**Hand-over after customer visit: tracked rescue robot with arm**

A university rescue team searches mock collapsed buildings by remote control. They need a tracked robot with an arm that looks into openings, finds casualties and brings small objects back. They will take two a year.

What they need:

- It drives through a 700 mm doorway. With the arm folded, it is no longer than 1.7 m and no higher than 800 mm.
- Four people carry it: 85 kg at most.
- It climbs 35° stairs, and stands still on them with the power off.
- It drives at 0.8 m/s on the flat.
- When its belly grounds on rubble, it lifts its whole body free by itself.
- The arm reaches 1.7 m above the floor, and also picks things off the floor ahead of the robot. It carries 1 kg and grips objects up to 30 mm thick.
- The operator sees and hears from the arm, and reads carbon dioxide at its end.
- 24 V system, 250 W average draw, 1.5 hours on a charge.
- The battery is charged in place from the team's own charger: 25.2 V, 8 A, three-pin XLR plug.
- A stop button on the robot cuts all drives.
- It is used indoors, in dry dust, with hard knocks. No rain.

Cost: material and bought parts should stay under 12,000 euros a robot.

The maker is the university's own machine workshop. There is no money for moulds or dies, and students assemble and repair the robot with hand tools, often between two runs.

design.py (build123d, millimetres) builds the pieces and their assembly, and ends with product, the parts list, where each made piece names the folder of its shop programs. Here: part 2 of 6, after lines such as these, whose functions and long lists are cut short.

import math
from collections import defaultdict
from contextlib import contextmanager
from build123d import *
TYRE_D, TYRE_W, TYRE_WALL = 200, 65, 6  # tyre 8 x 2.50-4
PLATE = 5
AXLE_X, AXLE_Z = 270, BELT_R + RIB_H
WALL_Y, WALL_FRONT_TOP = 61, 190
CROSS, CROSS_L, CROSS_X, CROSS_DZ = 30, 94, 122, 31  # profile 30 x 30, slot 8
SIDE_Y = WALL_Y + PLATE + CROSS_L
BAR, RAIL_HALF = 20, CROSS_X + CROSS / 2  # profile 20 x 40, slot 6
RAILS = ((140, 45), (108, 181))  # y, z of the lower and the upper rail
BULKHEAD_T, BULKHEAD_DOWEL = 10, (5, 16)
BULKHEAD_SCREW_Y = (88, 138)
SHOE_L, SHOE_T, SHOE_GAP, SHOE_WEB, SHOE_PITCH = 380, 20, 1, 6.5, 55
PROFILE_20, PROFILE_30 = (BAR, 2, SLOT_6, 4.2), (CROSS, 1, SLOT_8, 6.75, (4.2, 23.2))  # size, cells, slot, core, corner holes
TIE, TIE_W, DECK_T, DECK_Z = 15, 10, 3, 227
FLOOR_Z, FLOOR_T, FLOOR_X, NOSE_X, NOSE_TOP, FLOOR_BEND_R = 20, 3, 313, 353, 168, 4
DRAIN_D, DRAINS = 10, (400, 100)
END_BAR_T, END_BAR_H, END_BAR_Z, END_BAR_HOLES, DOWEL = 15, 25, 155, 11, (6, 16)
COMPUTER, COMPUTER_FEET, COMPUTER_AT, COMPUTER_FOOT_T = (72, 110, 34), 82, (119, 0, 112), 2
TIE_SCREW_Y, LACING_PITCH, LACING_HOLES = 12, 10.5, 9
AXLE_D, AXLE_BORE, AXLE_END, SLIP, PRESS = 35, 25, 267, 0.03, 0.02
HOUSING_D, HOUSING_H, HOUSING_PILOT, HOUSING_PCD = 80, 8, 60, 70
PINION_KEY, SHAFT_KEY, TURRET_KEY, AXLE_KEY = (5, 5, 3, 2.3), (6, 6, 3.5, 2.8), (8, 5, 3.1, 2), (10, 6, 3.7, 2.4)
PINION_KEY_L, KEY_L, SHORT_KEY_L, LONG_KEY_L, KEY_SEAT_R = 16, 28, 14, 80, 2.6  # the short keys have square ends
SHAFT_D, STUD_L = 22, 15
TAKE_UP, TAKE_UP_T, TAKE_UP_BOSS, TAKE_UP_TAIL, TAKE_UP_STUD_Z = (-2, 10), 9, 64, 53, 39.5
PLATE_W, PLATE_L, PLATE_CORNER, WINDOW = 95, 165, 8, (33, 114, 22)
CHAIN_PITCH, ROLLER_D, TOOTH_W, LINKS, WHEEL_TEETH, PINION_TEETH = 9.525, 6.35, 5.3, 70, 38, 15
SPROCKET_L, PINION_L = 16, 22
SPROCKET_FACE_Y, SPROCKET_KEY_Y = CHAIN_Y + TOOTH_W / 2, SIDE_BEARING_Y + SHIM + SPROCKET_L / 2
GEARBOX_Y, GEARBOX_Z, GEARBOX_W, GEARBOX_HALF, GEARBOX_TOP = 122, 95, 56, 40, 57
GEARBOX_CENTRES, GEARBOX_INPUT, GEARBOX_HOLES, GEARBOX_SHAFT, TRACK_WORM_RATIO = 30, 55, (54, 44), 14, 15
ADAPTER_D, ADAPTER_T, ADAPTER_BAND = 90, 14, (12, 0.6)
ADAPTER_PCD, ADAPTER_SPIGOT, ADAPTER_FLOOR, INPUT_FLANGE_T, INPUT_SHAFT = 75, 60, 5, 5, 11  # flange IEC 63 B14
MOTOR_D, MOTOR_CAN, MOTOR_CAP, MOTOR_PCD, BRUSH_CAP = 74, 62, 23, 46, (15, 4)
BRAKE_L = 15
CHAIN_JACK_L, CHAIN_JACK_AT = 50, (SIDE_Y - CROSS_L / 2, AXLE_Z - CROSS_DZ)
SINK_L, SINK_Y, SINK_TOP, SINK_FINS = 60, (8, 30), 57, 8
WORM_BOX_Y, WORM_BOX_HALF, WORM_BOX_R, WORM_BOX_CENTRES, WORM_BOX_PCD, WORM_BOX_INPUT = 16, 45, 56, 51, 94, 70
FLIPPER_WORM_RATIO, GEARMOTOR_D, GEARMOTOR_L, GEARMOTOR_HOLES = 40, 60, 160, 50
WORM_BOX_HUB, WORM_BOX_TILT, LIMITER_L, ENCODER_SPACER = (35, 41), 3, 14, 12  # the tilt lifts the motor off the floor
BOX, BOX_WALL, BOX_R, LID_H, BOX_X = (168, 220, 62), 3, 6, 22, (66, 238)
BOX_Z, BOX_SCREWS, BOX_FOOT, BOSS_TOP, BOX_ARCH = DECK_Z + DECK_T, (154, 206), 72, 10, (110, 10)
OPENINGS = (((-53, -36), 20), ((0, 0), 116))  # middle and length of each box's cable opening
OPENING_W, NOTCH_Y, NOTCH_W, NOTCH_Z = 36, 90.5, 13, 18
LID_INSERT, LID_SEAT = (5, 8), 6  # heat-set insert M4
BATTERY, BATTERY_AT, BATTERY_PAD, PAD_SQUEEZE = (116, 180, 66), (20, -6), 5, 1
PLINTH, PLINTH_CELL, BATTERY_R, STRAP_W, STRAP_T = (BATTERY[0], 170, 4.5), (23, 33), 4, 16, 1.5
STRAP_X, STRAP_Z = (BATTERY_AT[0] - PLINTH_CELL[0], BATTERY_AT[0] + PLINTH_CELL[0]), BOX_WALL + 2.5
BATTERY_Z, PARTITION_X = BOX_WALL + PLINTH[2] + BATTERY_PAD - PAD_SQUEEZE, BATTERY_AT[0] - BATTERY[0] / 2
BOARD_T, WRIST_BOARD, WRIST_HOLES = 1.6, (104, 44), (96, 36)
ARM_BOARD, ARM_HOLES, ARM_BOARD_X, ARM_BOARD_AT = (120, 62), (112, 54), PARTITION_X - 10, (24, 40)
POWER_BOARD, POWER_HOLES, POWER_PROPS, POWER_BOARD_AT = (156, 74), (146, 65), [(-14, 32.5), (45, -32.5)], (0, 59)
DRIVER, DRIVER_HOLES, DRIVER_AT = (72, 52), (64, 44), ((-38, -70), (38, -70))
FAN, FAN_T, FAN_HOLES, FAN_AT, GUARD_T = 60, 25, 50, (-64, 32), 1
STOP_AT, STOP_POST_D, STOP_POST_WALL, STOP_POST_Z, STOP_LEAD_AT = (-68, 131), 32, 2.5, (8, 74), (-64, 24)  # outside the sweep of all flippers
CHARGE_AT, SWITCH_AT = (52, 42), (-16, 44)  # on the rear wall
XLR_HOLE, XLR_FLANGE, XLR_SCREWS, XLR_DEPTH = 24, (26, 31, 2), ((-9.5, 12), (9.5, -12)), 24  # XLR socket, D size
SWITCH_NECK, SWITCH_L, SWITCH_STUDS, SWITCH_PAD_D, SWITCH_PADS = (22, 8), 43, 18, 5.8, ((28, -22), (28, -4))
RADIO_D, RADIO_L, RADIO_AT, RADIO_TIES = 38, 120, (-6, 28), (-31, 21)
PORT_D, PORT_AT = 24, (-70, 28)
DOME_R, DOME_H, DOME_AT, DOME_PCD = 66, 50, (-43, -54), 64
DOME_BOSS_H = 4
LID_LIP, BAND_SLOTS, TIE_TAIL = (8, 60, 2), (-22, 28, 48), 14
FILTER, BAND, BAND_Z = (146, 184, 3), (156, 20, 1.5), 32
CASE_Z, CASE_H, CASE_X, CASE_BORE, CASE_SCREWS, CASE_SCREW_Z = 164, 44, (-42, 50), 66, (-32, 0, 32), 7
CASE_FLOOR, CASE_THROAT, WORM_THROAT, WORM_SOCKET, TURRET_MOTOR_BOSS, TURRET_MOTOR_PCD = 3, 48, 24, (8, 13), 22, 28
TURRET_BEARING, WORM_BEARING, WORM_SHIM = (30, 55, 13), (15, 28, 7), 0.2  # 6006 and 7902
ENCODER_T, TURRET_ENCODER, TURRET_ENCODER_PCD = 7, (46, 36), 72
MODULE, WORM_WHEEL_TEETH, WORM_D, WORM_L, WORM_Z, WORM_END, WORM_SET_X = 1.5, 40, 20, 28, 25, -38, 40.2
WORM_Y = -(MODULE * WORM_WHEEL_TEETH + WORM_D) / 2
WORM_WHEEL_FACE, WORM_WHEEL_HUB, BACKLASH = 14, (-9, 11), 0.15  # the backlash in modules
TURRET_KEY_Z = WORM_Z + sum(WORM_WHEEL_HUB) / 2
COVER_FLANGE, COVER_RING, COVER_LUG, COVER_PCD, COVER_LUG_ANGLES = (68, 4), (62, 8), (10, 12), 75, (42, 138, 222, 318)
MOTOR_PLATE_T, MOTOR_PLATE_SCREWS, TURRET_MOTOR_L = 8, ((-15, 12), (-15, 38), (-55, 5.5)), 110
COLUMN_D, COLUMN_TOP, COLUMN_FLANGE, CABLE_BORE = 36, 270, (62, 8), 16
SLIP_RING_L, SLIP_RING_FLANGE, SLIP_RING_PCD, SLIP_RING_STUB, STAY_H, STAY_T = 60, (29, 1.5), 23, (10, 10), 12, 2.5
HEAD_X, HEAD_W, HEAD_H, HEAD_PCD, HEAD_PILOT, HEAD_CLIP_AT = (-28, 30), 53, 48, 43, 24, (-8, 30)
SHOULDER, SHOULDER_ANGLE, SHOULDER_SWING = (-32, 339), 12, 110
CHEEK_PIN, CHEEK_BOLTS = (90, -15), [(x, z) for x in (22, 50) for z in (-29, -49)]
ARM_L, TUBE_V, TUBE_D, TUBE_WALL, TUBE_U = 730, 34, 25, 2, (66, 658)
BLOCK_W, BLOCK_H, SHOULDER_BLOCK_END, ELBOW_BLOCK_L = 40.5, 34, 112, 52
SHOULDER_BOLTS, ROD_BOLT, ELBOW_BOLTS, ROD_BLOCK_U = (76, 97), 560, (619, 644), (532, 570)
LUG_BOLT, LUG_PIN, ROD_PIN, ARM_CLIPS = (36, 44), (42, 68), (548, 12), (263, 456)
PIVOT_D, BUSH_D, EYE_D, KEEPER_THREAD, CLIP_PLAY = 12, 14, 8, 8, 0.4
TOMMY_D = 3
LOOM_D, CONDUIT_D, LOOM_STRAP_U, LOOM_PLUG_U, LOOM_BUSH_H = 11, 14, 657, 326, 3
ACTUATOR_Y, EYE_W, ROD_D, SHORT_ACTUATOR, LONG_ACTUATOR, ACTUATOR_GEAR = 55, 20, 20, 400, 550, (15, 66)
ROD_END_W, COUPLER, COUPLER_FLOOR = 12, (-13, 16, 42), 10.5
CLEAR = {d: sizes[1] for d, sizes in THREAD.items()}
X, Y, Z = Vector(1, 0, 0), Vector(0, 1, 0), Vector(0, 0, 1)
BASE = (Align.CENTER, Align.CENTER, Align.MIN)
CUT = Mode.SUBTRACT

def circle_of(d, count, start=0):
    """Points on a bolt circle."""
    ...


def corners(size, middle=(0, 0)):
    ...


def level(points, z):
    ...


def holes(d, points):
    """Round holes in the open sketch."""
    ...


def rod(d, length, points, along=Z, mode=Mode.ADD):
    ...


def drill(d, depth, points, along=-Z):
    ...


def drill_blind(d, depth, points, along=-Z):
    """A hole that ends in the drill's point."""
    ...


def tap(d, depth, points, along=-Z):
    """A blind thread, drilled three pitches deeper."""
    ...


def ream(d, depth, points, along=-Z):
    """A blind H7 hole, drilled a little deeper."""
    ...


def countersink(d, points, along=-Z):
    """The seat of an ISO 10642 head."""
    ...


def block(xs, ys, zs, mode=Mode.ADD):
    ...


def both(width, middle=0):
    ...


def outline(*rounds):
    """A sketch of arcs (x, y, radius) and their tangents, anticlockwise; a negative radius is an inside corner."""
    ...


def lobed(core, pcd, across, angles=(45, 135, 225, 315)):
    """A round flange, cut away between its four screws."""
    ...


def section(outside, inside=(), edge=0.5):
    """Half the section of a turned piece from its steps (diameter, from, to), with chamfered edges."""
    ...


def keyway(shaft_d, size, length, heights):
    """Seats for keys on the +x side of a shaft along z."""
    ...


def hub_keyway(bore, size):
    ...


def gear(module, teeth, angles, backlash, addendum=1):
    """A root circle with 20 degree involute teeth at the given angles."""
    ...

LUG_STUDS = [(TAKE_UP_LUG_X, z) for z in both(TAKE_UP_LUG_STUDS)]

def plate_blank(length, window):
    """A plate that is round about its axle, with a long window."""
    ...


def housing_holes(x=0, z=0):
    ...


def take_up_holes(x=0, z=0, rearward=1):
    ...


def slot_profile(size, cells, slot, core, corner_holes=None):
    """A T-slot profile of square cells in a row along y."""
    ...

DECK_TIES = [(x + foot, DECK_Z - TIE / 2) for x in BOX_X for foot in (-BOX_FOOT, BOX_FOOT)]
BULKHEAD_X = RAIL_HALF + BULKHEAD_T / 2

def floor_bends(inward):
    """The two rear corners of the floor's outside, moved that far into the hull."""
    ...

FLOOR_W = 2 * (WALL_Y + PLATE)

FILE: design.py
def make_floor():
    half = [*floor_bends(0), (NOSE_X, NOSE_TOP)]
    with BuildPart() as floor:
        with BuildSketch(Plane.XZ) as side:
            Polygon(*half, *[(-x, z) for x, z in half[::-1]], align=None)
            fillet(side.vertices().filter_by(lambda v: v.Y < NOSE_TOP), FLOOR_BEND_R + FLOOR_T)
            offset(amount=-FLOOR_T, mode=CUT)
            with Locations((0, NOSE_TOP)):
                Rectangle(2 * (NOSE_X - FLOOR_T), 20, mode=CUT)
        extrude(amount=FLOOR_W / 2, both=True)
        drill(DRAIN_D, FLOOR_T, level(corners(DRAINS), FLOOR_Z), Z)
        chamfer([edge for face in floor.faces().filter_by(Plane.XZ) + floor.faces().group_by(Axis.Z)[-1] for edge in face.edges()]
                + floor.edges().filter_by(lambda edge: edge.is_closed), 0.25)  # broken edges
        for y in both(2 * TIE_SCREW_Y):
            drill(CLEAR[4], FLOOR_T, [(0, y, FLOOR_Z)], Z)
            countersink(4, [(0, y, FLOOR_Z)], Z)
            drill(CLEAR[5], 2 * NOSE_X, [(NOSE_X, y, END_BAR_Z)], -X)
    return floor.part


def make_deck():
    with BuildPart() as deck:
        with BuildSketch():
            with Locations((sum(BOX_X) / 2, 0)):
                RectangleRounded(BOX_X[1] - BOX_X[0] + BOX[0], 2 * (WALL_Y + PLATE), 5)
            with Locations((BOX_X[1] + BOX[0] / 2, FAN_AT[0])):
                RectangleRounded(2 * FAN_T + 4, FAN + 4, 3)  # the ledge under the fan
            for x, (middle, long) in zip(BOX_X, OPENINGS):
                with Locations((x + middle[0], middle[1])):
                    RectangleRounded(long + 4, OPENING_W + 4, 10, mode=CUT)
            with Locations((BOX_X[0] + BATTERY_AT[0] - 4, 0)):
                RectangleRounded(86, 90, 10, mode=CUT)  # under the ribs of the pack's plinth
            with Locations((BOX_X[1] - 10, 0)), GridLocations(0, 84, 1, 2):
                RectangleRounded(120, 24, 10, mode=CUT)  # to lighten it
            holes(CLEAR[4], [(x, y) for x, _ in DECK_TIES for y in both(2 * TIE_SCREW_Y)])
        extrude(amount=DECK_T)
    return deck.part


def dowel_holes(x, z=0):
    """A hole and a short slot, for the two dowels in a bulkhead's edge."""
    holes(BULKHEAD_DOWEL[0], [(x, z - CROSS_DZ)])
    with Locations((x, z + CROSS_DZ)):
        SlotCenterToCenter(1, BULKHEAD_DOWEL[0] + SLIP, rotation=90, mode=CUT)


def side_plate_blank():
    member = AXLE_X - CROSS_X
    with BuildSketch() as sketch:
        add(plate_blank(member + CROSS / 2, (HOUSING_D / 2, *WINDOW[1:])))
        holes(CLEAR[8], [(member, z) for z in both(2 * CROSS_DZ)])
        dowel_holes(AXLE_X - BULKHEAD_X)
        holes(CLEAR[4], [(member, 0)])
    return sketch.sketch


def make_side_plate():
    with BuildPart() as plate:
        with BuildSketch():
            add(side_plate_blank())
            housing_holes()
        extrude(amount=PLATE)
    return plate.part


def make_rear_side_plate():
    lug = [(-x, z, 9) for x, z in LUG_STUDS]
    with BuildPart() as plate:
        with BuildSketch():
            add(side_plate_blank())
            add(outline((-TAKE_UP[1], 0, PLATE_W / 2), *lug[::-1]))
            Rectangle(TAKE_UP[1], PLATE_W, align=(Align.MAX, Align.CENTER))
            take_up_holes(rearward=-1)
        extrude(amount=PLATE)
    return plate.part


RAIL_CORES = [(y, z) for middle, z in RAILS for y in both(BAR, middle)]
BULKHEAD_SCREWS = [(y, z) for y in BULKHEAD_SCREW_Y for z in both(2 * CROSS_DZ, AXLE_Z)]


def make_bulkhead():
    """Dowels in its two edges locate the side plate from the wall, and so bring an axle's two bearings into line."""
    inner, outer, low, high = WALL_Y + PLATE + 0.4, SIDE_Y - 0.4, RAILS[0][1] - BAR / 2, RAILS[1][1] + BAR / 2
    (under, over), foot, head = both(2 * CROSS_DZ + 18, AXLE_Z), RAILS[0][0] - BAR, RAILS[1][0] - BAR
    with BuildPart() as plate:
        with BuildSketch():
            add(outline((inner + 2, under + 2, 2), (foot - 12, under - 12, -12), (foot + 4, low + 4, 4), (outer - 4, low + 4, 4), (outer - 16, high - 16, 16),
                        (head + 4, high - 4, 4), (head + 4, high - BAR + 4, 4), (outer - 24, over + 12.5, -12.5), (inner + 2, over - 2, 2)))
            with Locations(((inner + outer) / 2, AXLE_Z)):
                RectangleRounded(76, 46, 10, mode=CUT)
            holes(CLEAR[5], RAIL_CORES)
            holes(CLEAR[6], [*BULKHEAD_SCREWS, CHAIN_JACK_AT])
        extrude(amount=BULKHEAD_T)
        for y, along in ((inner, X), (outer, -X)):
            drill_blind(BULKHEAD_DOWEL[0], BULKHEAD_DOWEL[1] - PLATE + 1, [(y, z, BULKHEAD_T / 2) for z in both(2 * CROSS_DZ, AXLE_Z)], along)
    return plate.part


def make_chassis_rail():
    with BuildPart() as rail:
        extrude(slot_profile(*PROFILE_20), RAIL_HALF, both=True)
        for end in (-1, 1):
            drill(5, 13, [(0, y, end * RAIL_HALF) for y in both(BAR)], -end * Z)
    return rail.part


SHOE_TOP, SHOE_SOLE = RAILS[0][1] - BAR / 2, AXLE_Z - TYRE_D / 2 + SHOE_GAP
SHOE_SCREWS = both(4 * SHOE_PITCH)


def make_slide_shoe():
    """Backs the main belt's lower run between its guides, so that an edge under the belt lifts the robot before it meets the belly."""
    end, ceiling = SHOE_L / 2, SHOE_TOP - SHOE_WEB
    with BuildPart() as shoe:
        with BuildSketch():
            half = [(end - 22, SHOE_SOLE + 12, 12), (end - 4, SHOE_SOLE + 10, 4), (RAIL_HALF + 8, SHOE_TOP - 8, 8)]
            add(outline(*half, *[(-x, z, r) for x, z, r in half[::-1]]))
            with Locations((0, (SHOE_TOP + SHOE_SOLE) / 2)), GridLocations(SHOE_PITCH, 0, 5, 1):
                RectangleRounded(SHOE_PITCH - 12, ceiling - SHOE_SOLE - SHOE_WEB, 4, mode=CUT)
        extrude(amount=SHOE_T)
        drill(CLEAR[4], SHOE_TOP, [(x, 0, SHOE_T / 2) for x in SHOE_SCREWS], Y)
        drill(8.5, ceiling - 1, [(x, 0, SHOE_T / 2) for x in SHOE_SCREWS], Y)  # the screws go in through these
    return shoe.part


# ======================================================================== Track drive

def pitch_radius(teeth):
    return CHAIN_PITCH / 2 / math.sin(math.pi / teeth)


def chain_layout():
    """The centre distance at which the chain closes, and the slant of its runs."""
    centres = 200
    for _ in range(20):
        slant = math.asin((pitch_radius(WHEEL_TEETH) - pitch_radius(PINION_TEETH)) / centres)
        wrapped = (WHEEL_TEETH + PINION_TEETH) / 2 + (WHEEL_TEETH - PINION_TEETH) * slant / math.pi
        centres = (LINKS - wrapped) * CHAIN_PITCH / 2 / math.cos(slant)
    return centres, math.degrees(slant)


CHAIN_CENTRES, CHAIN_SLANT = chain_layout()
CHAIN_RUN = CHAIN_CENTRES * math.cos(math.radians(CHAIN_SLANT)) / CHAIN_PITCH  # in pitches
GEARBOX_X = -AXLE_X + math.sqrt(CHAIN_CENTRES ** 2 - (AXLE_Z - GEARBOX_Z) ** 2)
SHELF_SCREWS = [(-CROSS_X, y) for y in both(GEARBOX_HOLES[1], GEARBOX_Y)]


def chain_pin(k):
    large, small, wrap = pitch_radius(WHEEL_TEETH), pitch_radius(PINION_TEETH), PINION_TEETH * (0.5 - CHAIN_SLANT / 180)
    if k < CHAIN_RUN:
        return Vector(k * CHAIN_PITCH, large).rotate(Axis.Z, -CHAIN_SLANT)
    if k < CHAIN_RUN + wrap:
        return X * CHAIN_CENTRES + (Y * small).rotate(Axis.Z, -CHAIN_SLANT - (k - CHAIN_RUN) * 360 / PINION_TEETH)
    if k < 2 * CHAIN_RUN + wrap:
        return X * CHAIN_CENTRES - Vector((k - CHAIN_RUN - wrap) * CHAIN_PITCH, small).rotate(Axis.Z, CHAIN_SLANT)
    return (Y * -large).rotate(Axis.Z, CHAIN_SLANT - (k - 2 * CHAIN_RUN - wrap) * 360 / WHEEL_TEETH)


def make_chain():
    pins = [chain_pin(k) for k in range(LINKS)]
    links = [Plane((a + b) / 2, x_dir=b - a, z_dir=Z).location for a, b in zip(pins, pins[1:] + pins[:1])]
    with BuildPart() as chain:
        for first, z in ((0, 3.5), (1, 4.8)):  # inner plates, then outer plates
            with BuildSketch(Plane.XY.offset(z), Plane.XY.offset(-z)):
                with Locations(*links[first::2]):
                    SlotCenterToCenter(CHAIN_PITCH, 8.2)
            extrude(amount=0.55, both=True)
        with Locations(*pins):
            Cylinder(ROLLER_D / 2, 9)
    return chain.part


def make_sprocket(teeth, bore, hub, length, key):
    p, tip, t = pitch_radius(teeth), pitch_radius(teeth) + 2, TOOTH_W / 2
    with BuildPart() as sprocket:
        revolve(section([(2 * tip, -t, t), (hub, t, length - t)], [(bore, -t, length - t)], edge=0.8))
        with BuildSketch():
            with PolarLocations(p, teeth):
                add(outline((0, 0, ROLLER_D / 2 + 0.06), (5, 0, ROLLER_D / 2 + 1.6)))
        extrude(amount=t, both=True, mode=CUT)
        hub_keyway(bore, key)
        if teeth == PINION_TEETH:
            drill(5, hub / 2, [(0, 0, length / 2)], Y)
    return sprocket.part


def make_gearbox_case():
    """The output lies along z, the worm along x above it."""
    half, w = GEARBOX_HALF, GEARBOX_W / 2
    with BuildPart() as case:
        block((-half, half), (-half, GEARBOX_TOP), (-w, w))
        fillet(case.edges().filter_by(Axis.Z), 4)
        with BuildSketch(Plane.XY.offset(w - 2.5), Plane.XY.offset(-w)):  # cast recesses between rim, ribs and boss
            with Locations((0, (GEARBOX_TOP - half) / 2)):
                RectangleRounded(2 * half - 8, half + GEARBOX_TOP - 8, 3)
            Circle(34, mode=CUT)
            with Locations((0, 39), (0, 46)):
                Rectangle(2 * half, 2.5, mode=CUT)
            holes(15, corners((54, 71), (0, 8.5)))
        extrude(amount=2.5, mode=CUT)
        for side in (-1, 1):
            drill(6.5, 2, level(corners((54, 71), (0, 8.5)), side * w), -side * Z)
        rod(50, GEARBOX_INPUT - half, [(half, GEARBOX_CENTRES, 0)], X)
        rod(ADAPTER_D, INPUT_FLANGE_T, [(GEARBOX_INPUT, GEARBOX_CENTRES, 0)], -X)
        drill(ADAPTER_SPIGOT, 3, [(GEARBOX_INPUT, GEARBOX_CENTRES, 0)], -X)
        drill(CLEAR[5], INPUT_FLANGE_T, [(GEARBOX_INPUT, GEARBOX_CENTRES + y, z) for y, z in circle_of(ADAPTER_PCD, 4, 45)], -X)
        drill(16.1, GEARBOX_INPUT + 30, [(GEARBOX_INPUT, GEARBOX_CENTRES, 0)], -X)
        Cylinder(25, 18.2, mode=CUT)
        Cylinder(12.55, GEARBOX_W, mode=CUT)
        drill(6, 12, [(x, GEARBOX_TOP, z) for x, z in corners(GEARBOX_HOLES)], -Y)
    return case.part


def make_gearbox_ring():
    """The machined output flange."""
    with BuildPart() as ring:
        with BuildSketch():
            Circle(29)
            with PolarLocations(30, 4):
                Circle(4)
            Circle(25.5, mode=CUT)
            holes(3.5, circle_of(60, 4))
        extrude(amount=3)
    return ring.part


def make_gearbox_output():
    w = GEARBOX_W / 2 + 3.5
    with BuildPart() as output:
        revolve(section([(25, -w, -9), (43, -9, 9), (25, 9, w), (GEARBOX_SHAFT, w, SPROCKET_FACE_Y + 5 - GEARBOX_Y)]))
        keyway(GEARBOX_SHAFT, PINION_KEY, PINION_KEY_L, (SPROCKET_FACE_Y - PINION_L / 2 - GEARBOX_Y,))
    return output.part


def flatted(d, across, length, z=0):
    """A shaft along z with a flat on +x."""
    with BuildSketch(Plane.XY.offset(z)) as sketch:
        Circle(d / 2)
        with Locations((across, 0)):
            Rectangle(d, d, mode=CUT)
    extrude(sketch.sketch, length)


def make_unit_worm(d, length, shaft):
    """The input of a bought worm gearbox, with the keyed socket for its motor."""
    with BuildPart() as worm:
        rod(d, length - 3, [(0, 0, 3)])
        drill(shaft, 26, [(0, 0, 0)], Z)
        block((0, shaft / 2 + 1.8), both(4), (0, 26), CUT)
    return worm.part


def make_keyed_motor_shaft(d, length, inside=20):
    """With its key DIN 6885 A 4 x 4 x 18."""
    with BuildPart() as shaft:
        rod(d, inside + length, [(0, 0, -inside)])
        with BuildSketch(Plane.YZ):
            with Locations((0, length - 11)):
                SlotOverall(18, 4, rotation=90)
        extrude(amount=d / 2 + 1.5)
    return shaft.part


def make_motor_shaft(d, length, inside=20):
    with BuildPart() as shaft:
        rod(d, inside + 3, [(0, 0, -inside)])
        flatted(d, d - 1, length - 3, 3)
    return shaft.part


def make_track_motor_can():
    with BuildPart() as can:
        revolve(section([(MOTOR_D, -MOTOR_CAN, 0), (25, 0, 2)]))
        drill(INPUT_SHAFT + 0.1, 22, [(0, 0, 2)])
        drill(5, 9, level(circle_of(MOTOR_PCD, 4), 0))
    return can.part


BRUSH_SEATS = [Plane((x, y, -MOTOR_CAN - MOTOR_CAP / 2), x_dir=Z, z_dir=(x, y, 0)) for x, y in circle_of(MOTOR_D - 2 * BRUSH_CAP[1], 4, 45)]


def make_track_motor_cap():
    with BuildPart() as cap:
        revolve(section([(MOTOR_D, -MOTOR_CAN - MOTOR_CAP, -MOTOR_CAN)]))
        for seat in BRUSH_SEATS:
            drill(*BRUSH_CAP, [seat.origin], seat.z_dir)
    return cap.part


def make_brush_cap():
    d, high = BRUSH_CAP
    with BuildPart() as cap:
        revolve(section([(d, 0, high)]))
        block(both(d), both(1.5), both(2, high), CUT)
    return cap.part


def make_track_motor_brake():
    """Springs close it whenever its coil is off."""
    with BuildPart() as brake:
        revolve(section([(MOTOR_D, -MOTOR_CAN - MOTOR_CAP - BRAKE_L, -MOTOR_CAN - MOTOR_CAP)]))
    return brake.part


def make_adapter_band():
    """A perforated hose clamp over the joint of gearbox and adapter; its screw lies at +x."""
    r, (wide, thick) = ADAPTER_D / 2, ADAPTER_BAND
    with BuildPart() as band:
        revolve(section([(ADAPTER_D + 2 * thick, *both(wide))], [(ADAPTER_D, *both(wide))], edge=0))
        with PolarLocations(r, 30, 40, 280):
            Box(3, 2.5, wide / 2, mode=CUT)
        block((r + thick / 2, r + 8), both(18), both(wide))
    return band.part


def make_motor_adapter():
    with BuildPart() as adapter:
        revolve(section([(ADAPTER_D, 0, ADAPTER_T), (ADAPTER_SPIGOT - SLIP, ADAPTER_T, ADAPTER_T + 2.5)],
                        [(25.1, 0, ADAPTER_FLOOR), (ADAPTER_SPIGOT - 4.5, ADAPTER_FLOOR, ADAPTER_T + 2.5)]))
        drill(5, ADAPTER_T, level(circle_of(ADAPTER_PCD, 4, 45), ADAPTER_T))
        drill(CLEAR[5], ADAPTER_FLOOR, level(circle_of(MOTOR_PCD, 4), ADAPTER_FLOOR))
    return adapter.part


SINK_SLOTS = [(k - (SINK_FINS - 2) / 2) * 8 for k in range(SINK_FINS - 1)]
SINK_SLOT = (4, 12)


def make_motor_heat_sink():
    with BuildPart() as sink:
        block(SINK_Y, (20, SINK_TOP), both(SINK_L))
        Cylinder(MOTOR_D / 2 + 0.05, SINK_L, mode=CUT)
        block(SINK_Y, (0, 24), both(SINK_L), CUT)
        for z in SINK_SLOTS:
            block(SINK_Y, (SINK_TOP - SINK_SLOT[1], SINK_TOP), both(SINK_SLOT[0], z), CUT)
    return sink.part


def make_gearbox_shelf():
    with BuildPart() as shelf:
        with BuildSketch():
            with Locations((-RAIL_HALF + 1, GEARBOX_Y)):
                RectangleRounded(GEARBOX_X + GEARBOX_HALF + RAIL_HALF, 64, 4, align=(Align.MIN, Align.CENTER))
            holes(CLEAR[6], SHELF_SCREWS)
            with Locations(*corners(GEARBOX_HOLES, (GEARBOX_X + 1, GEARBOX_Y))):
                SlotCenterToCenter(4, CLEAR[6], mode=CUT)  # the gearbox slides to tension the chain
            with Locations((GEARBOX_X, GEARBOX_Y)):
                RectangleRounded(64, 24, 8, mode=CUT)
        extrude(amount=PLATE)
    return shelf.part


# ======================================================================== Flipper drive

def make_worm_box_case():
    """The output lies along z, the worm along x below it."""
    drop, bolts = -WORM_BOX_CENTRES, circle_of(WORM_BOX_PCD, 4, 45)
    with BuildPart() as case:
        revolve(section([(52, -40, -32), (2 * WORM_BOX_R, -32, 32), (52, 32, 40)], edge=3))
        rod(14, 2 * WORM_BOX_HALF, level(bolts, -WORM_BOX_HALF))
        rod(52, WORM_BOX_INPUT + 36, [(-38, drop, 0)], X)
        block((WORM_BOX_INPUT - 9, WORM_BOX_INPUT), both(GEARMOTOR_D, drop), both(GEARMOTOR_D))
        Cylinder(44, 20.2, mode=CUT)
        Cylinder(17.55, 80, mode=CUT)
        drill(18.1, WORM_BOX_INPUT + 32, [(WORM_BOX_INPUT, drop, 0)], -X)
        drill(5, 9, [(WORM_BOX_INPUT, y, z) for y, z in corners((GEARMOTOR_HOLES,) * 2, (drop, 0))], -X)
        for side in (-1, 1):
            drill(6, 14, level(bolts, side * WORM_BOX_HALF), -side * Z)
    return case.part


def make_worm_box_output():
    hub, half = WORM_BOX_HUB
    with BuildPart() as output:
        revolve(section([(hub, -half - LIMITER_L, -10), (83, -10, 10), (hub, 10, half)], [(SHAFT_D + SLIP, -half - LIMITER_L, half)]))
        hub_keyway(SHAFT_D, SHAFT_KEY)
    return output.part


def make_worm_box_limiter():
    """Two disc springs under a slotted nut clamp the bronze wheel between cones on its hub, so that a hard landing slips it."""
    hub, half = WORM_BOX_HUB
    with BuildPart() as limiter:
        revolve(section([(60, half, half + 5), (48, half + 5, half + LIMITER_L - 1)], [(hub, half, half + LIMITER_L - 1)]))
        with Locations((0, 0, half + 5)), PolarLocations(24, 4):
            Box(4, 5, LIMITER_L, align=BASE, mode=CUT)
    return limiter.part


def make_flipper_motor():
    with BuildPart() as motor:
        revolve(section([(57, -GEARMOTOR_L, -62), (GEARMOTOR_D - 0.2, -62, -6)], edge=1))
        with BuildSketch():
            RectangleRounded(GEARMOTOR_D, GEARMOTOR_D, 4)
            holes(CLEAR[5], corners((GEARMOTOR_HOLES,) * 2))
        extrude(amount=-8)
        drill(12.1, 20, [(0, 0, 0)])
    return motor.part


def make_encoder_case():
    with BuildPart() as case:
        with BuildSketch():
            SlotCenterToCenter(WORM_BOX_PCD, 16, rotation=45)
            holes(CLEAR[6], circle_of(WORM_BOX_PCD, 2, 45))
        extrude(amount=3)
        Cylinder(27, 14, align=BASE)
        Hole(16.05)
    return case.part


# ======================================================================== Boxes and electrics

def make_battery():
    with BuildPart() as pack:
        Box(*BATTERY, align=BASE)
        fillet(pack.edges().filter_by(Axis.X), BATTERY_R)
    return pack.part


def make_battery_pad():
    """It lies under the whole pack."""
    return pad(PLINTH[0] - 1, PLINTH[1], BATTERY_PAD)


def make_battery_side_pad():
    """It presses the pack against the partition, and gives when that swells."""
    return pad(BATTERY[1] - 20, BOX[2] - 16, BOX[0] / 2 - BOX_WALL - PARTITION_X - BATTERY[0] + PAD_SQUEEZE)


def make_battery_strap():
    """Round the pack and through the ribs under it."""
    high = BATTERY_Z + BATTERY[2] - STRAP_Z
    with BuildPart() as strap:
        with BuildSketch(Plane.YZ):
            with Locations((0, high / 2)):
                for grow, mode in ((STRAP_T, Mode.ADD), (0, CUT)):
                    RectangleRounded(BATTERY[1] + 2 * grow, high + 2 * grow, BATTERY_R + grow, mode=mode)
        extrude(amount=STRAP_W / 2, both=True)
    return strap.part


def box_shell(opening, neighbour):
    """An open box with a low arch under each y side, corner columns, a cable opening in the floor, and a notch for the leads to its neighbour."""
    long, deep = BOX_ARCH
    with BuildPart() as box:
        with BuildSketch():
            RectangleRounded(*BOX[:2], BOX_R)
        extrude(amount=BOX[2])
        with BuildSketch(Plane.XY.offset(BOX_WALL)):
            RectangleRounded(BOX[0] - 2 * BOX_WALL, BOX[1] - 2 * BOX_WALL, BOX_R - BOX_WALL)
            with Locations(*corners(BOX_SCREWS)):
                RectangleRounded(11, 11, 4, mode=CUT)
        extrude(amount=BOX[2], mode=CUT)
        drill(LID_INSERT[0], LID_INSERT[1] + 2, level(corners(BOX_SCREWS), BOX[2]))
        for y in both(BOX[1] - deep - BOX_WALL):
            block(both(long + 2 * BOX_WALL), both(deep + BOX_WALL, y), (0, 2 * BOX_WALL))
        for y in both(BOX[1] - deep):
            block(both(long), both(deep, y), (0, BOX_WALL), CUT)
        with BuildSketch():
            with Locations(opening[0]):
                RectangleRounded(opening[1], OPENING_W, 8)
        extrude(amount=BOX_WALL, mode=CUT)
        drill(CLEAR[4], BOX_WALL, level(corners((2 * BOX_FOOT, 2 * TIE_SCREW_Y)), BOX_WALL))
        with BuildSketch(Plane.YZ.offset(neighbour * BOX[0] / 2)):
            with Locations((NOTCH_Y, NOTCH_Z)):
                RectangleRounded(NOTCH_W, BOX[2], 6, align=(Align.CENTER, Align.MIN))
        extrude(amount=BOX_WALL, both=True, mode=CUT)
    return box.part


def make_front_box():
    """The pack is strapped to a ribbed plinth, high above the deck screws; the arm board hangs on the partition before it. A post carries the stop button."""
    posts, partition = corners(ARM_HOLES, ARM_BOARD_AT), (PARTITION_X - BOX_WALL, PARTITION_X)
    with BuildPart() as box:
        add(box_shell(OPENINGS[0], 1))
        block(partition, both(BATTERY[1], BATTERY_AT[1]), (BOX_WALL, BOX[2] / 2))
        block(partition, both(ARM_BOARD[0] + 1, ARM_BOARD_AT[0]), (BOX_WALL, ARM_BOARD_AT[1] + ARM_BOARD[1] / 2 + 1))
        for y in both(BATTERY[1] + 1 + BOX_WALL, BATTERY_AT[1]):
            block((partition[0], BOX[0] / 2 - 1), both(BOX_WALL, y), (BOX_WALL, NOTCH_Z - 2))
        with BuildSketch(Plane.XY.offset(BOX_WALL)):
            with Locations(BATTERY_AT):
                Rectangle(*PLINTH[:2])
                with GridLocations(*PLINTH_CELL, 5, 5):
                    Rectangle(PLINTH_CELL[0] - 5, PLINTH_CELL[1] - 8, mode=CUT)
            holes(11, corners((2 * BOX_FOOT, 2 * TIE_SCREW_Y)))
        extrude(amount=PLINTH[2])
        for x in STRAP_X:
            block(both(STRAP_W + 2, x), both(PLINTH[1], BATTERY_AT[1]), (BOX_WALL, STRAP_Z), CUT)
            for y in both(BATTERY[1] + 1 + BOX_WALL, BATTERY_AT[1]):
                block(both(STRAP_W + 2, x), both(BOX_WALL, y), (2 * BOX_WALL, NOTCH_Z), CUT)
        (low, top), post = STOP_POST_Z, (*STOP_AT, STOP_POST_Z[0])
        rod(STOP_POST_D, top - low, [post])
        block(both(20, STOP_AT[0]), (BOX[1] / 2 - 1, STOP_AT[1]), (low, BOX[2] - 2))
        drill(STOP_POST_D - 2 * STOP_POST_WALL, top - low - BOX_WALL, [post], Z)
        drill(16.2, BOX_WALL, [(*STOP_AT, top)])  # 16 mm push button
        drill(8, STOP_AT[1] - BOX[1] / 2, [(STOP_LEAD_AT[0], BOX[1] / 2 - BOX_WALL, STOP_LEAD_AT[1])], Y)
        rod(7.5, PARTITION_X - ARM_BOARD_X, [(ARM_BOARD_X, y, z) for y, z in posts], X)
        drill(2.3, 8.6, [(ARM_BOARD_X, y, z) for y, z in posts], X)  # blind, so that no screw can reach a pack
        drill(8, BOX_WALL, [(-BOX[0] / 2, y, z) for y, z in posts if z < BOX[2]], X)  # for the screwdriver
        drill(PORT_D, BOX_WALL, [(-BOX[0] / 2, *PORT_AT)], X)
        for x in RADIO_TIES:
            for z in both(RADIO_D + 2.5, RADIO_AT[1]):
                block(both(6, RADIO_AT[0] + x), both(2 * BOX_WALL, -BOX[1] / 2), both(2.5, z), CUT)
    return box.part


POWER_SCREWS = corners(POWER_HOLES) + POWER_PROPS

def make_rear_box():
    fan_screws = [(BOX[0] / 2, y, z) for y, z in corners((FAN_HOLES,) * 2, FAN_AT)]
    socket_screws = [(BOX[0] / 2, CHARGE_AT[0] + y, CHARGE_AT[1] + z) for y, z in XLR_SCREWS]
    posts = [(POWER_BOARD_AT[0] + x, POWER_BOARD_AT[1] + y) for x, y in POWER_SCREWS] + [p for at in DRIVER_AT for p in corners(DRIVER_HOLES, at)]
    with BuildPart() as box:
        add(box_shell(OPENINGS[1], -1))
        rod(7.5, BOSS_TOP, level(posts, 0))
        drill(2.3, 9, level(posts, BOSS_TOP))
        rod(9, 9, fan_screws, -X)
        drill(2.8, 9, fan_screws, -X)
        drill(FAN - 6, BOX_WALL, [(BOX[0] / 2, *FAN_AT)], -X)
        rod(7.5, BOX_WALL + 2.5, socket_screws, -X)
        drill(2.3, 9, socket_screws, -X)
        drill(XLR_HOLE, 9, [(BOX[0] / 2, *CHARGE_AT)], -X)
        for x in BAND_SLOTS:  # for cable ties
            block(both(6, x), both(2 * BOX_WALL, -BOX[1] / 2), (BAND_Z + BAND[1] / 2, BAND_Z + BAND[1] / 2 + 3), CUT)
        drill(SWITCH_NECK[0] + 0.3, BOX_WALL, [(BOX[0] / 2, *SWITCH_AT)], -X)
    return box.part


def lid_shell():
    with BuildPart() as lid:
        with BuildSketch():
            RectangleRounded(BOX[0] + 1.5, BOX[1] + 1.5, BOX_R)
        extrude(amount=LID_H)
        fillet(lid.edges().group_by(Axis.Z)[-1], 2.5)
        with BuildSketch():
            RectangleRounded(BOX[0] - 4, BOX[1] - 4, BOX_R - 2)
            with Locations(*corners(BOX_SCREWS)):
                RectangleRounded(13, 13, 5, mode=CUT)
        extrude(amount=LID_H - BOX_WALL, mode=CUT)
        drill(5, LID_H, level(corners(BOX_SCREWS), LID_H))  # wide, as lid and box shrink differently
        drill(8.6, LID_H - LID_SEAT, level(corners(BOX_SCREWS), LID_H))
    return lid.part


DOME_SCREWS = [(DOME_AT[0] + x, DOME_AT[1] + y) for x, y in circle_of(DOME_PCD, 4, 45)]


def make_front_lid():
    with BuildPart() as lid:
        add(lid_shell())
        block((-BOX[0] / 2 - LID_LIP[0], BOX_WALL - BOX[0] / 2), both(LID_LIP[1], (LID_LIP[1] - BOX[1]) / 2 + 2 * BOX_R), (LID_H - LID_LIP[2], LID_H))
        rod(12, DOME_BOSS_H, level(DOME_SCREWS, LID_H))  # the screws' heads lie up in these, away from the pack
        drill(3.4, LID_H, level(DOME_SCREWS, LID_H + DOME_BOSS_H))
        drill(7, DOME_BOSS_H, level(DOME_SCREWS, LID_H - BOX_WALL), Z)
        drill(12, BOX_WALL, [(*DOME_AT, LID_H)])  # antenna lead
    return lid.part


def make_rear_lid():
    with BuildPart() as lid:
        add(lid_shell())
        with BuildSketch(Plane.XY.offset(LID_H)):
            with GridLocations(0, 35, 1, 5):
                RectangleRounded(FILTER[0] - 8, 27, 3)
        extrude(amount=-BOX_WALL, mode=CUT)
    return lid.part


def pad(long, wide, thick):
    with BuildPart() as sheet:
        with BuildSketch():
            RectangleRounded(long, wide, 2)
        extrude(amount=thick)
    return sheet.part


def make_filter_mat():
    return pad(*FILTER)


def make_hook_tape():
    return pad(*BAND)


def make_dome():
    r, h = DOME_R, DOME_H
    with BuildPart() as dome:
        with BuildSketch(Plane.XZ) as half:
            Polygon((0, 0), (r, 0), (r - 2, 19), (r - 9, 21), (r - 19, h), (0, h), align=None)
            fillet(half.vertices().filter_by(lambda v: v.X > 1 and v.Y > h - 1), 14)
            fillet(half.vertices().filter_by(lambda v: 18 < v.Y < 22), 3)
            Polygon((0, 0), (r - 2.5, 0), (r - 4.5, 16.5), (r - 11, 18.5), (r - 19, h - 10), (r - 23, h - 5), (r - 30, h - 2.5), (0, h - 2.5), align=None, mode=CUT)
        revolve(axis=Axis.Z)
        rod(8, h - 2 - DOME_BOSS_H, level(circle_of(DOME_PCD, 4, 45), DOME_BOSS_H))
        drill(2.3, 9, level(circle_of(DOME_PCD, 4, 45), DOME_BOSS_H), Z)
    return dome.part


def make_antenna():
    with BuildPart() as antenna:
        revolve(section([(46, 0, 16)], edge=2))
    return antenna.part


def make_radio():
    half = RADIO_L / 2
    with BuildPart() as radio:
        revolve(section([(RADIO_D, -half, 26), (RADIO_D - 1.5, 26, 27), (RADIO_D, 27, half)], edge=2))
    return radio.part


def make_radio_fitting(nut, tip):
    """The gland at one end, the antenna stub at the other."""
    with BuildPart() as fitting:
        revolve(section([(nut - 3, 0, 14), (tip, 14, 25)], edge=1))
        with BuildSketch():
            RegularPolygon(nut / 2, 6, major_radius=False)
        extrude(amount=6)
    return fitting.part


def make_radio_tie():
    r, back = RADIO_D / 2, RADIO_D / 2 + BOX_WALL
    with BuildPart() as tie:
        with BuildSketch():
            for grow, mode in ((1.3, Mode.ADD), (0, CUT)):
                Circle(r + grow, mode=mode)
                Rectangle(2 * (r + grow), back + grow, align=(Align.CENTER, Align.MIN), mode=mode)
            with Locations((r + 3, 4)):
                Rectangle(5, 8)
                Rectangle(TIE_TAIL, 1.3, align=(Align.MIN, Align.CENTER))
        extrude(amount=2.4, both=True)
    return tie.part


def bare_board(size, points):
    with BuildPart() as board:
        with BuildSketch():
            Rectangle(*size)
            holes(3.2, points)
        extrude(amount=BOARD_T)
    return board.part


def make_wrist_board():
    return bare_board(WRIST_BOARD, corners(WRIST_HOLES))


def make_arm_board():
    return bare_board(ARM_BOARD, corners(ARM_HOLES))


def make_power_board():
    with BuildPart() as board:
        add(bare_board(POWER_BOARD, POWER_SCREWS))
        drill(SWITCH_PAD_D, BOARD_T, level(SWITCH_PADS, BOARD_T))  # the main switch's leads are soldered into these
    return board.part


COMPUTER_SCREWS = corners((COMPUTER_FEET, 2 * TIE_SCREW_Y))


def make_computer():
    with BuildPart() as computer:
        with BuildSketch():
            RectangleRounded(COMPUTER_FEET + 10, COMPUTER[1], 4)
            holes(CLEAR[4], COMPUTER_SCREWS)
        extrude(amount=COMPUTER_FOOT_T)
        Box(*COMPUTER, align=BASE)
        with Locations((0, 0, COMPUTER[2])), GridLocations(0, 8, 1, 13):
            Box(COMPUTER[0], 4, 12, mode=CUT)
    return computer.part


def make_motor_driver():
    with BuildPart() as driver:
        with BuildSketch():
            Rectangle(*DRIVER)
            holes(3.4, corners(DRIVER_HOLES))
        extrude(amount=2)
        block(both(50), (16, DRIVER[1] / 2), (2, 14))  # screw terminals
        block(both(50), (-24, -17), (2, 9))  # encoder and bus sockets
        block(both(54), (-12, 13), (2, 18))
        with Locations((0, 0.5, 18)), GridLocations(0, 5, 1, 4):
            Box(54, 3, 20, mode=CUT)
    return driver.part


def make_grommet():
    with BuildPart() as grommet:
        revolve(section([(PORT_D + 4, -BOX_WALL - 2, -BOX_WALL), (PORT_D, -BOX_WALL, 0), (PORT_D + 4, 0, 2)], [(PORT_D - 3, -BOX_WALL - 2, 2)], edge=0.7))
    return grommet.part


def make_fan_guard():
    with BuildPart() as guard:
        with BuildSketch():
            RectangleRounded(FAN, FAN, 4)
            for r in (28, 21, 14):
                Circle(r, mode=CUT)
                Circle(r - 5.5)
            Rectangle(FAN, 2)
            Rectangle(2, FAN)
            holes(4.3, corners((FAN_HOLES,) * 2))
        extrude(amount=GUARD_T)
    return guard.part


def make_fan_frame():
    with BuildPart() as fan:
        with BuildSketch(Plane.XY, Plane.XY.offset(FAN_T - 4)):
            RectangleRounded(FAN, FAN, 4)
            holes(4.3, corners((FAN_HOLES,) * 2))
        extrude(amount=4)
        Cylinder(FAN / 2 - 0.2, FAN_T, align=BASE)
        Cylinder(FAN / 2 - 1.6, FAN_T, align=BASE, mode=CUT)
        Cylinder(14, 3, align=BASE)
        block(both(FAN - 2), both(4), (0, 3))
        block(both(4), both(FAN - 2), (0, 3))
        Cylinder(4, 15, align=BASE)
    return fan.part


def make_fan_rotor():
    with BuildPart() as rotor:
        revolve(section([(28, 3.4, FAN_T - 0.5)], [(8.1, 3.4, 15), (0, 15, FAN_T - 0.5)], edge=1))
        with Locations((0, 0, 14)), PolarLocations(19, 7):
            Box(15, 18, 1, rotation=(55, 0, 0))
    return rotor.part


def make_stop_body():
    with BuildPart() as body:
        revolve(section([(15, -28, -10), (16, -10, 0), (20, 0, 5)], [(0, -28, -1), (13.2, -1, 5)]))
        for x in both(8):
            block(both(2.8, x), both(0.5), (-34, -28))
    return body.part


def make_charge_socket():
    """Female, so that no live pin can be touched: plus, minus and the charger's drive inhibit."""
    with BuildPart() as socket_body:
        with BuildSketch():
            RectangleRounded(*XLR_FLANGE[:2], 3.5)
            holes(3.2, XLR_SCREWS)
        extrude(amount=XLR_FLANGE[2])
        rod(XLR_HOLE - 0.4, XLR_DEPTH - 5, [(0, 0, 0)], -Z)
        rod(2.5, XLR_DEPTH, [(x, 0, 0) for x in (-5, 0, 5)], -Z)
        with BuildSketch(Plane.XY.offset(XLR_FLANGE[2])):
            Circle(9.6)
            Circle(7.8, mode=CUT)
            with PolarLocations(4, 3, 180, 270):
                Circle(1.25)
        extrude(amount=-14, mode=CUT)
    return socket_body.part


def make_main_switch():
    """A battery isolator; the lugs lie between the two nuts of each stud."""
    d, long = SWITCH_NECK
    studs = [(0, y) for y in both(SWITCH_STUDS)]
    with BuildPart() as switch:
        revolve(section([(30, 4 - SWITCH_L, -BOX_WALL), (d, -BOX_WALL, long), (18, long, long + 3)]))
        block(both(5), both(19), (long + 1, 20))
        rod(6, 13, level(studs, 4 - SWITCH_L), -Z)
        for z in (-SWITCH_L, -SWITCH_L - 6):
            rod(10, 4, level(studs, z))
    return switch.part


def make_stop_head():
    with BuildPart() as head:
        revolve(section([(13.1, 3, 13), (30, 13, 27)], edge=0))
        fillet(head.edges().sort_by(Axis.Z)[-1], 7)
    return head.part


# ======================================================================== Turret

COVER_HOLES = [circle_of(COVER_PCD, 1, angle)[0] for angle in COVER_LUG_ANGLES]


def make_turret_housing():
    seat = CASE_FLOOR + TURRET_BEARING[2]
    with BuildPart() as housing:
        with BuildSketch():
            with Locations((sum(CASE_X) / 2, 0)):
                RectangleRounded(CASE_X[1] - CASE_X[0], 2 * WALL_Y, 2)
        extrude(amount=CASE_H)
        for d, z in ((CASE_BORE, seat), (TURRET_BEARING[1] - PRESS, CASE_FLOOR), (CASE_THROAT, 0)):
            drill(d, CASE_H, [(0, 0, z)], Z)
        block(CASE_X, (COVER_FLANGE[0] / 2 + 3, WALL_Y), (seat, CASE_H), CUT)  # only a foot reaches the right wall
        for d, x in ((WORM_BEARING[1], WORM_END + WORM_BEARING[2]), (WORM_BEARING[1] - PRESS, WORM_END)):
            drill(d, CASE_X[1] - x, [(CASE_X[1], WORM_Y, WORM_Z)], -X)
        drill(WORM_THROAT, WORM_END - CASE_X[0], [(CASE_X[0], WORM_Y, WORM_Z)], X)
        drill(4, CASE_H - WORM_Z, [(WORM_SET_X, WORM_Y, CASE_H)])  # the key reaches the worm's set screw here
        tap(4, 9.5, level(COVER_HOLES, CASE_H))
        tap(3, 7, level(circle_of(TURRET_ENCODER_PCD, 2, 90), 0), Z)
        tap(4, 9, [(CASE_X[1], y, z) for y, z in MOTOR_PLATE_SCREWS], -X)
        for side in (-1, 1):
            tap(6, 13, [(x, side * WALL_Y, CASE_SCREW_Z) for x in CASE_SCREWS], -side * Y)
    return housing.part


def turret_cover_blank():
    roof, ring, top = TURRET_BEARING[2] - 8 + 0.2, COVER_RING[1], COVER_LUG[1]
    return section([(CASE_BORE - 0.05, -8, 0), (91, 0, top)], [(TURRET_BEARING[1] - PRESS, -8, roof), (CASE_THROAT, roof, ring), (COVER_PCD - COVER_LUG[0], ring, top)])


def make_turret_cover():
    """The upper bearing's housing: a square flange, and on it a ring with a raised lug at each corner."""
    side, thick = COVER_FLANGE
    with BuildPart() as cover:
        revolve(turret_cover_blank())
        with BuildSketch():
            RectangleRounded(side, side, 8)
        extrude(amount=CASE_H, both=True, mode=Mode.INTERSECT)
        with BuildSketch(Plane.XY.offset(thick)):
            Rectangle(side, side)
            add(lobed(COVER_RING[0], COVER_PCD, COVER_PCD + COVER_LUG[0], COVER_LUG_ANGLES), mode=CUT)
        extrude(amount=COVER_LUG[1], mode=CUT)
        drill(CLEAR[4], COVER_LUG[1], level(COVER_HOLES, COVER_LUG[1]))
    return cover.part


def make_turret_spindle():
    top, d = COLUMN_TOP - CASE_Z, TURRET_BEARING[0] - SLIP
    shoulder, flange = WORM_Z + WORM_WHEEL_HUB[1] + TURRET_BEARING[2], top - COLUMN_FLANGE[1]
    with BuildPart() as spindle:
        revolve(section([(d, -ENCODER_T, 1.3), (28.6, 1.3, 2.9), (d, 2.9, shoulder), (COLUMN_D, shoulder, flange),  # groove DIN 471
                         (COLUMN_FLANGE[0], flange, top), (HEAD_PILOT - 0.05, top, top + 3)], [(CABLE_BORE, -ENCODER_T, top + 3)], edge=0.8))
        keyway(TURRET_BEARING[0], TURRET_KEY, SHORT_KEY_L, (TURRET_KEY_Z,))
        drill(5, COLUMN_FLANGE[1], level(circle_of(HEAD_PCD, 4), top))
        tap(3, 6, level(circle_of(SLIP_RING_PCD, 2, 90), -ENCODER_T), Z)
    return spindle.part


def make_slip_ring_body():
    """It turns with the spindle, so that no wire twists."""
    d, thick = SLIP_RING_FLANGE
    with BuildPart() as body:
        revolve(section([(d, -thick, 0), (CABLE_BORE - 0.2, 0, SLIP_RING_L)], edge=0.3))
        drill(SLIP_RING_STUB[0] + 0.1, 21 + thick, [(0, 0, -thick)], Z)
        drill(CLEAR[3], thick, level(circle_of(SLIP_RING_PCD, 2, 90), 0))
    return body.part


def make_slip_ring_stub():
    d, long = SLIP_RING_STUB
    with BuildPart() as stub:
        rod(d, 23, [(0, 0, -3)])
        flatted(d, d - 1, long - 3, -long)
    return stub.part


def make_slip_ring_stay():
    """A bridge under the turret encoder; it holds the slip ring's stub by its flat, and is screwed down where the stub centres it."""
    feet, d = circle_of(TURRET_ENCODER_PCD, 2, 90), SLIP_RING_STUB[0] + 0.2
    with BuildPart() as stay:
        with BuildSketch(Plane.XY.offset(STAY_H - STAY_T)):
            add(outline((*feet[0], 6), (0, 0, 10), (*feet[1], 6), (0, 0, 10)))
            Circle(d / 2, mode=CUT)
            with Locations((d / 2, 0)):
                Rectangle(2, d)
        extrude(amount=STAY_T)
        rod(12, STAY_H, level(feet, 0))
        drill(CLEAR[3], STAY_H, level(feet, STAY_H))
    return stay.part


def make_turret_encoder():
    with BuildPart() as case:
        with BuildSketch():
            SlotCenterToCenter(TURRET_ENCODER_PCD, 12, rotation=90)
            holes(CLEAR[3], circle_of(TURRET_ENCODER_PCD, 2, 90))
        extrude(amount=2)
        Cylinder(TURRET_ENCODER[0] / 2, ENCODER_T, align=BASE)
        Hole(TURRET_ENCODER[1] / 2 + 0.05)
    return case.part


def worm_thread(module, d):
    """Root, tip and lead of a single-start worm, and its groove's width at the root."""
    return d - 2.5 * module, d + 2 * module, math.pi * module, module * (math.pi / 2 - 2.5 * math.tan(math.radians(20)))


def worm_wheel(module, teeth, worm_d, face, hub, bore, key_size):
    """Its throat and its tooth gaps curve round the worm, so that they touch along lines."""
    rim, pitch, centres = module * (teeth + 2.5), 360 / teeth, (module * teeth + worm_d) / 2
    (hub_d, back, front), half, hob = hub, face / 2, Axis((centres + 2 * module, 0, 0), Y)
    lead_angle = math.degrees(math.atan(module / worm_thread(module, worm_d)[0]))
    with BuildPart() as gap:
        with BuildSketch():
            Polygon((0, 0), *[(X * (rim / 2 + 2 * module)).rotate(Axis.Z, a) for a in both(0.8 * pitch)], align=None)
            add(gear(module, teeth, both(pitch), BACKLASH * module, 1.3), mode=CUT)
        revolve(axis=hob, revolution_arc=150)
    with BuildPart() as wheel:
        revolve(section([(hub_d, back, -half), (rim, -half, half), (hub_d, half, front)], [(bore, back, front)], edge=0))
        Torus(centres, worm_d / 2 - module, mode=CUT)
        with PolarLocations(0, teeth, pitch / 2):
            add(gap.part.rotate(hob, -75).rotate(Axis.X, -lead_angle), mode=CUT)
        hub_keyway(bore, key_size)
    return wheel.part


def make_worm_wheel():
    return worm_wheel(MODULE, WORM_WHEEL_TEETH, WORM_D, WORM_WHEEL_FACE, (38, *WORM_WHEEL_HUB), TURRET_BEARING[0], TURRET_KEY)


def with_thread_blank(shaft, module, d, length, neck):
    """A worm's section: the thread's ends are chamfered down to the necks, so that it runs out without a feather."""
    tip = worm_thread(module, d)[1]
    end, crest = length / 2, (length - tip + neck) / 2
    with BuildSketch(Plane.XZ) as sketch:
        add(Plane.XZ.to_local_coords(shaft))
        Polygon((0, -end), (neck / 2, -end), (tip / 2, -crest), (tip / 2, crest), (neck / 2, end), (0, end), align=None)
    return sketch.sketch


def worm_turn(module, d):
    """One turn of a worm's groove."""
    root, tip, lead, gap = worm_thread(module, d)
    flare = (tip + module - root) / 2 * math.tan(math.radians(20))
    with BuildPart() as groove:
        with BuildLine():
            Helix(lead, lead, d / 2)
        with BuildSketch(Plane.XZ):
            Polygon((root / 2, -gap / 2), ((tip + module) / 2, -gap / 2 - flare), ((tip + module) / 2, gap / 2 + flare), (root / 2, gap / 2), align=None)
        sweep(is_frenet=True)
    return groove.part


def worm_blank():
    d, wide, end = WORM_BEARING[0] + PRESS / 2, WORM_BEARING[2], CASE_X[1] - WORM_SHIM
    shaft = section([(d, WORM_END, WORM_END + wide), (16.8, WORM_END + wide, -22), (16, -22, 22), (18, 22, end - wide), (d, end - wide, end)], edge=0.5)
    return with_thread_blank(shaft, MODULE, WORM_D, WORM_L, 16)


def make_worm():
    groove = worm_turn(MODULE, WORM_D)
    with BuildPart() as worm:
        revolve(worm_blank())
        for turn in range(-4, 4):
            add(Pos(0, 0, turn * math.pi * MODULE) * groove, mode=CUT)
        ream(*WORM_SOCKET, [(0, 0, CASE_X[1] - WORM_SHIM)])
        drill(4, 9, [(9, 0, WORM_SET_X)], -X)
    return worm.part


def make_motor_plate():
    screws = [(WORM_Y + y, WORM_Z + z) for y, z in circle_of(TURRET_MOTOR_PCD, 4, 45)]
    with BuildPart() as plate:
        with BuildSketch():
            with Locations((0.5 - WALL_Y, 0)):
                RectangleRounded(52, CASE_H, 4, align=Align.MIN)
            holes(CLEAR[4], MOTOR_PLATE_SCREWS)
            holes(CLEAR[3], screws)
            holes(20, [(WORM_Y, WORM_Z)])
        extrude(amount=MOTOR_PLATE_T)
        drill(TURRET_MOTOR_BOSS + 0.1, 3, [(WORM_Y, WORM_Z, MOTOR_PLATE_T)])
        drill(6.2, 3.5, level(screws, 0), Z)
    return plate.part


def make_gearmotor(d, length, boss, pcd, shaft):
    """A planetary gearmotor; the shaft points to +z."""
    with BuildPart() as motor:
        revolve(section([(d - 2, -length, 14 - length), (d - 0.4, 14 - length, -40), (d, -40, 0), (boss, 0, 2.5)]))
        drill(shaft + 0.1, 22.5, [(0, 0, 2.5)])
        drill(3, 7, level(circle_of(pcd, 4, 45), 0))
    return motor.part


def make_turret_head():
    with BuildPart() as head:
        with BuildSketch():
            with Locations((sum(HEAD_X) / 2, 0)):
                RectangleRounded(HEAD_X[1] - HEAD_X[0], HEAD_W, 6)
            holes(CABLE_BORE, [(0, 0)])
            holes(CLEAR[5], circle_of(HEAD_PCD, 4))
        extrude(amount=HEAD_H)
        drill(HEAD_PILOT, 3.5, [(0, 0, 0)], Z)
        tap(4, 7, [(HEAD_X[1], *HEAD_CLIP_AT)], -X)
        for side in (-1, 1):
            tap(6, 13, [(SHOULDER[0] + x, side * HEAD_W / 2, SHOULDER[1] + z - COLUMN_TOP) for x, z in CHEEK_BOLTS], -side * Y)
    return head.part


def make_loom_bush():
    with BuildPart() as bush:
        revolve(section([(CABLE_BORE + 0.5, -12, 0), (20, 0, LOOM_BUSH_H)], [(LOOM_D, -12, LOOM_BUSH_H)]))
    return bush.part


def make_turret_cheek():
    with BuildPart() as cheek:
        with BuildSketch():
            add(outline((0, 0, 24), (20, -52, 9), (52, -52, 9), (*CHEEK_PIN, 13), (12, 14, 12)))
            add(outline((20, -14, 1.5), (32, -14, 1.5), (26, -4, 1.5)), mode=CUT)
            add(outline((48, -13, 1.5), (67, -13, 1.5), (44, -3, 1.5)), mode=CUT)
            holes(PIVOT_D, [(0, 0), CHEEK_PIN])
            holes(CLEAR[6], CHEEK_BOLTS)
            holes(CLEAR[4], [(35, 3)])
        extrude(amount=PLATE)
    return cheek.part


# ======================================================================== Upper arm

def make_shoulder_bracket():
    with BuildPart() as bracket:
        with BuildSketch():
            add(outline((0, 0, 16), (72, -10, 8), (SHOULDER_BLOCK_END - 6, 22, 6), (SHOULDER_BLOCK_END - 6, 43, 6), (36, 46, 8)))
            add(outline((50, 9, 1.5), (74, 15, 1.5), (47, 16, 1.5)), mode=CUT)
            add(outline((54, 1, 1.5), (71, -9, 1.5), (86, 9, 1.5)), mode=CUT)
            add(outline((27, 17, 1.5), (40, 4, 1.5), (37, 16, 1.5)), mode=CUT)
            holes(BUSH_D, [(0, 0)])
            holes(CLEAR[6], [(u, TUBE_V) for u in SHOULDER_BOLTS] + [LUG_BOLT, (21, 27)])
        extrude(amount=PLATE)
    return bracket.part


def make_shoulder_block():
    low, high, end = TUBE_V - BLOCK_H / 2, TUBE_V + BLOCK_H / 2, SHOULDER_BLOCK_END
    with BuildPart() as lug:
        with BuildSketch():
            add(outline((56, low + 6, 6), (end - 2, low + 2, 2), (end - 2, high - 2, 2), (68, high + 11, -11), (*LUG_PIN, 12), (*LUG_BOLT, 8)))
            holes(PIVOT_D, [LUG_PIN])
            holes(CLEAR[6], [(u, TUBE_V) for u in SHOULDER_BOLTS] + [LUG_BOLT])
        extrude(amount=BLOCK_W / 2, both=True)
        drill(TUBE_D + 0.1, end - TUBE_U[0] + 0.5, [(end, TUBE_V, 0)], -X)
    return lug.part


def make_arm_tube():
    with BuildPart() as tube:
        with BuildSketch(Plane.YZ.offset(TUBE_U[0])):
            Circle(TUBE_D / 2)
            Circle(TUBE_D / 2 - TUBE_WALL, mode=CUT)
        extrude(amount=TUBE_U[1] - TUBE_U[0])
        drill(6.2, TUBE_D, [(u, TUBE_D / 2, 0) for u in (*SHOULDER_BOLTS, ROD_BOLT, *ELBOW_BOLTS)], -Y)
    return tube.part


def make_tube_cap(d, bore, head=3):
    ribs = bore + 0.09  # as the tube bends them
    with BuildPart() as cap:
        revolve(section([(ribs, -9, 0), (d, 0, head)], [(ribs - 4, -9, 0), (0, 0, head)]))
    return cap.part


def tube_block(us, below, bolts, pin=None):
    """A block round the arm tube, which runs along z; x is up."""
    with BuildPart() as collar:
        with BuildSketch(Plane.XY.offset(us[0])):
            with Locations((BLOCK_H / 2, 0)):
                RectangleRounded(BLOCK_H / 2 + below, BLOCK_W, 3, align=(Align.MAX, Align.CENTER))
            holes(TUBE_D + 0.1, [(0, 0)])
        extrude(amount=us[1] - us[0])
        drill(CLEAR[6], BLOCK_W, [(0, BLOCK_W / 2, u) for u in bolts], -Y)
        if pin:
            drill(PIVOT_D, BLOCK_W, [(pin[1] - TUBE_V, BLOCK_W / 2, pin[0])], -Y)
    return collar.part


def make_rod_block():
    return tube_block(ROD_BLOCK_U, 33, [ROD_BOLT], ROD_PIN)


def make_elbow_block():
    return tube_block((TUBE_U[1] - ELBOW_BLOCK_L, TUBE_U[1]), BLOCK_H / 2, ELBOW_BOLTS)


def make_elbow_cheek():
    with BuildPart() as cheek:
        with BuildSketch():
            add(outline((-121, -11, 3), (0, 0, 14), (-13, 26, 6), (-72, 24, -10), (-121, 11, 3)))
            add(outline((-28, 5, 1.5), (-22, 1, 1.5), (-17, 5, 1.5), (-22, 9, 1.5)), mode=CUT)
            add(outline((-54, 7, 1.5), (-42, 6, 1.5), (-41, 13, 1.5)), mode=CUT)
            holes(PIVOT_D, [(0, 0)])
            holes(CLEAR[6], [(u - ARM_L, 0) for u in ELBOW_BOLTS])
        extrude(amount=PLATE)
    return cheek.part


def pin_steps(half, land=0, far=0):
    """The shank of a pin through a fork, with its DIN 471 groove at -z."""
    d, groove = PIVOT_D - SLIP, -(far or half) - CLIP_PLAY
    return [(d, groove - 3.1, groove - 1.1), (11.5, groove - 1.1, groove), (d, groove, half - land)]


def pivot_pin(half, far=0):
    """A land under its head is pressed into the cheek, so that the pin stands while the bushes turn."""
    land = PLATE - 0.5
    with BuildPart() as pin:
        revolve(section([*pin_steps(half, land + 1, far), (PIVOT_D + 2 * PRESS, half - land, half), (20, half, half + 3)]))
    return pin.part


def actuator_pin_steps(half, eye):
    collar, end = both(eye + 0.4, ACTUATOR_Y)
    return [*pin_steps(half), (16, half, collar), (EYE_D - SLIP, collar, end)]


ANCHOR_PIN, ROD_END_PIN = actuator_pin_steps(HEAD_W / 2 + PLATE, EYE_W), actuator_pin_steps(BLOCK_W / 2, ROD_END_W)


def actuator_pin(steps):
    collar, _, shoulder = steps[-2]
    with BuildPart() as pin:
        revolve(section(steps))
        tap(4, KEEPER_THREAD, [(0, 0, steps[-1][2])])
        drill(TOMMY_D, collar, [(collar / 2, 0, shoulder - 6)], -X)  # a bar in this holds the pin while its keeper is screwed
    return pin.part


def make_shoulder_pin():
    return pivot_pin(HEAD_W / 2 + PLATE)
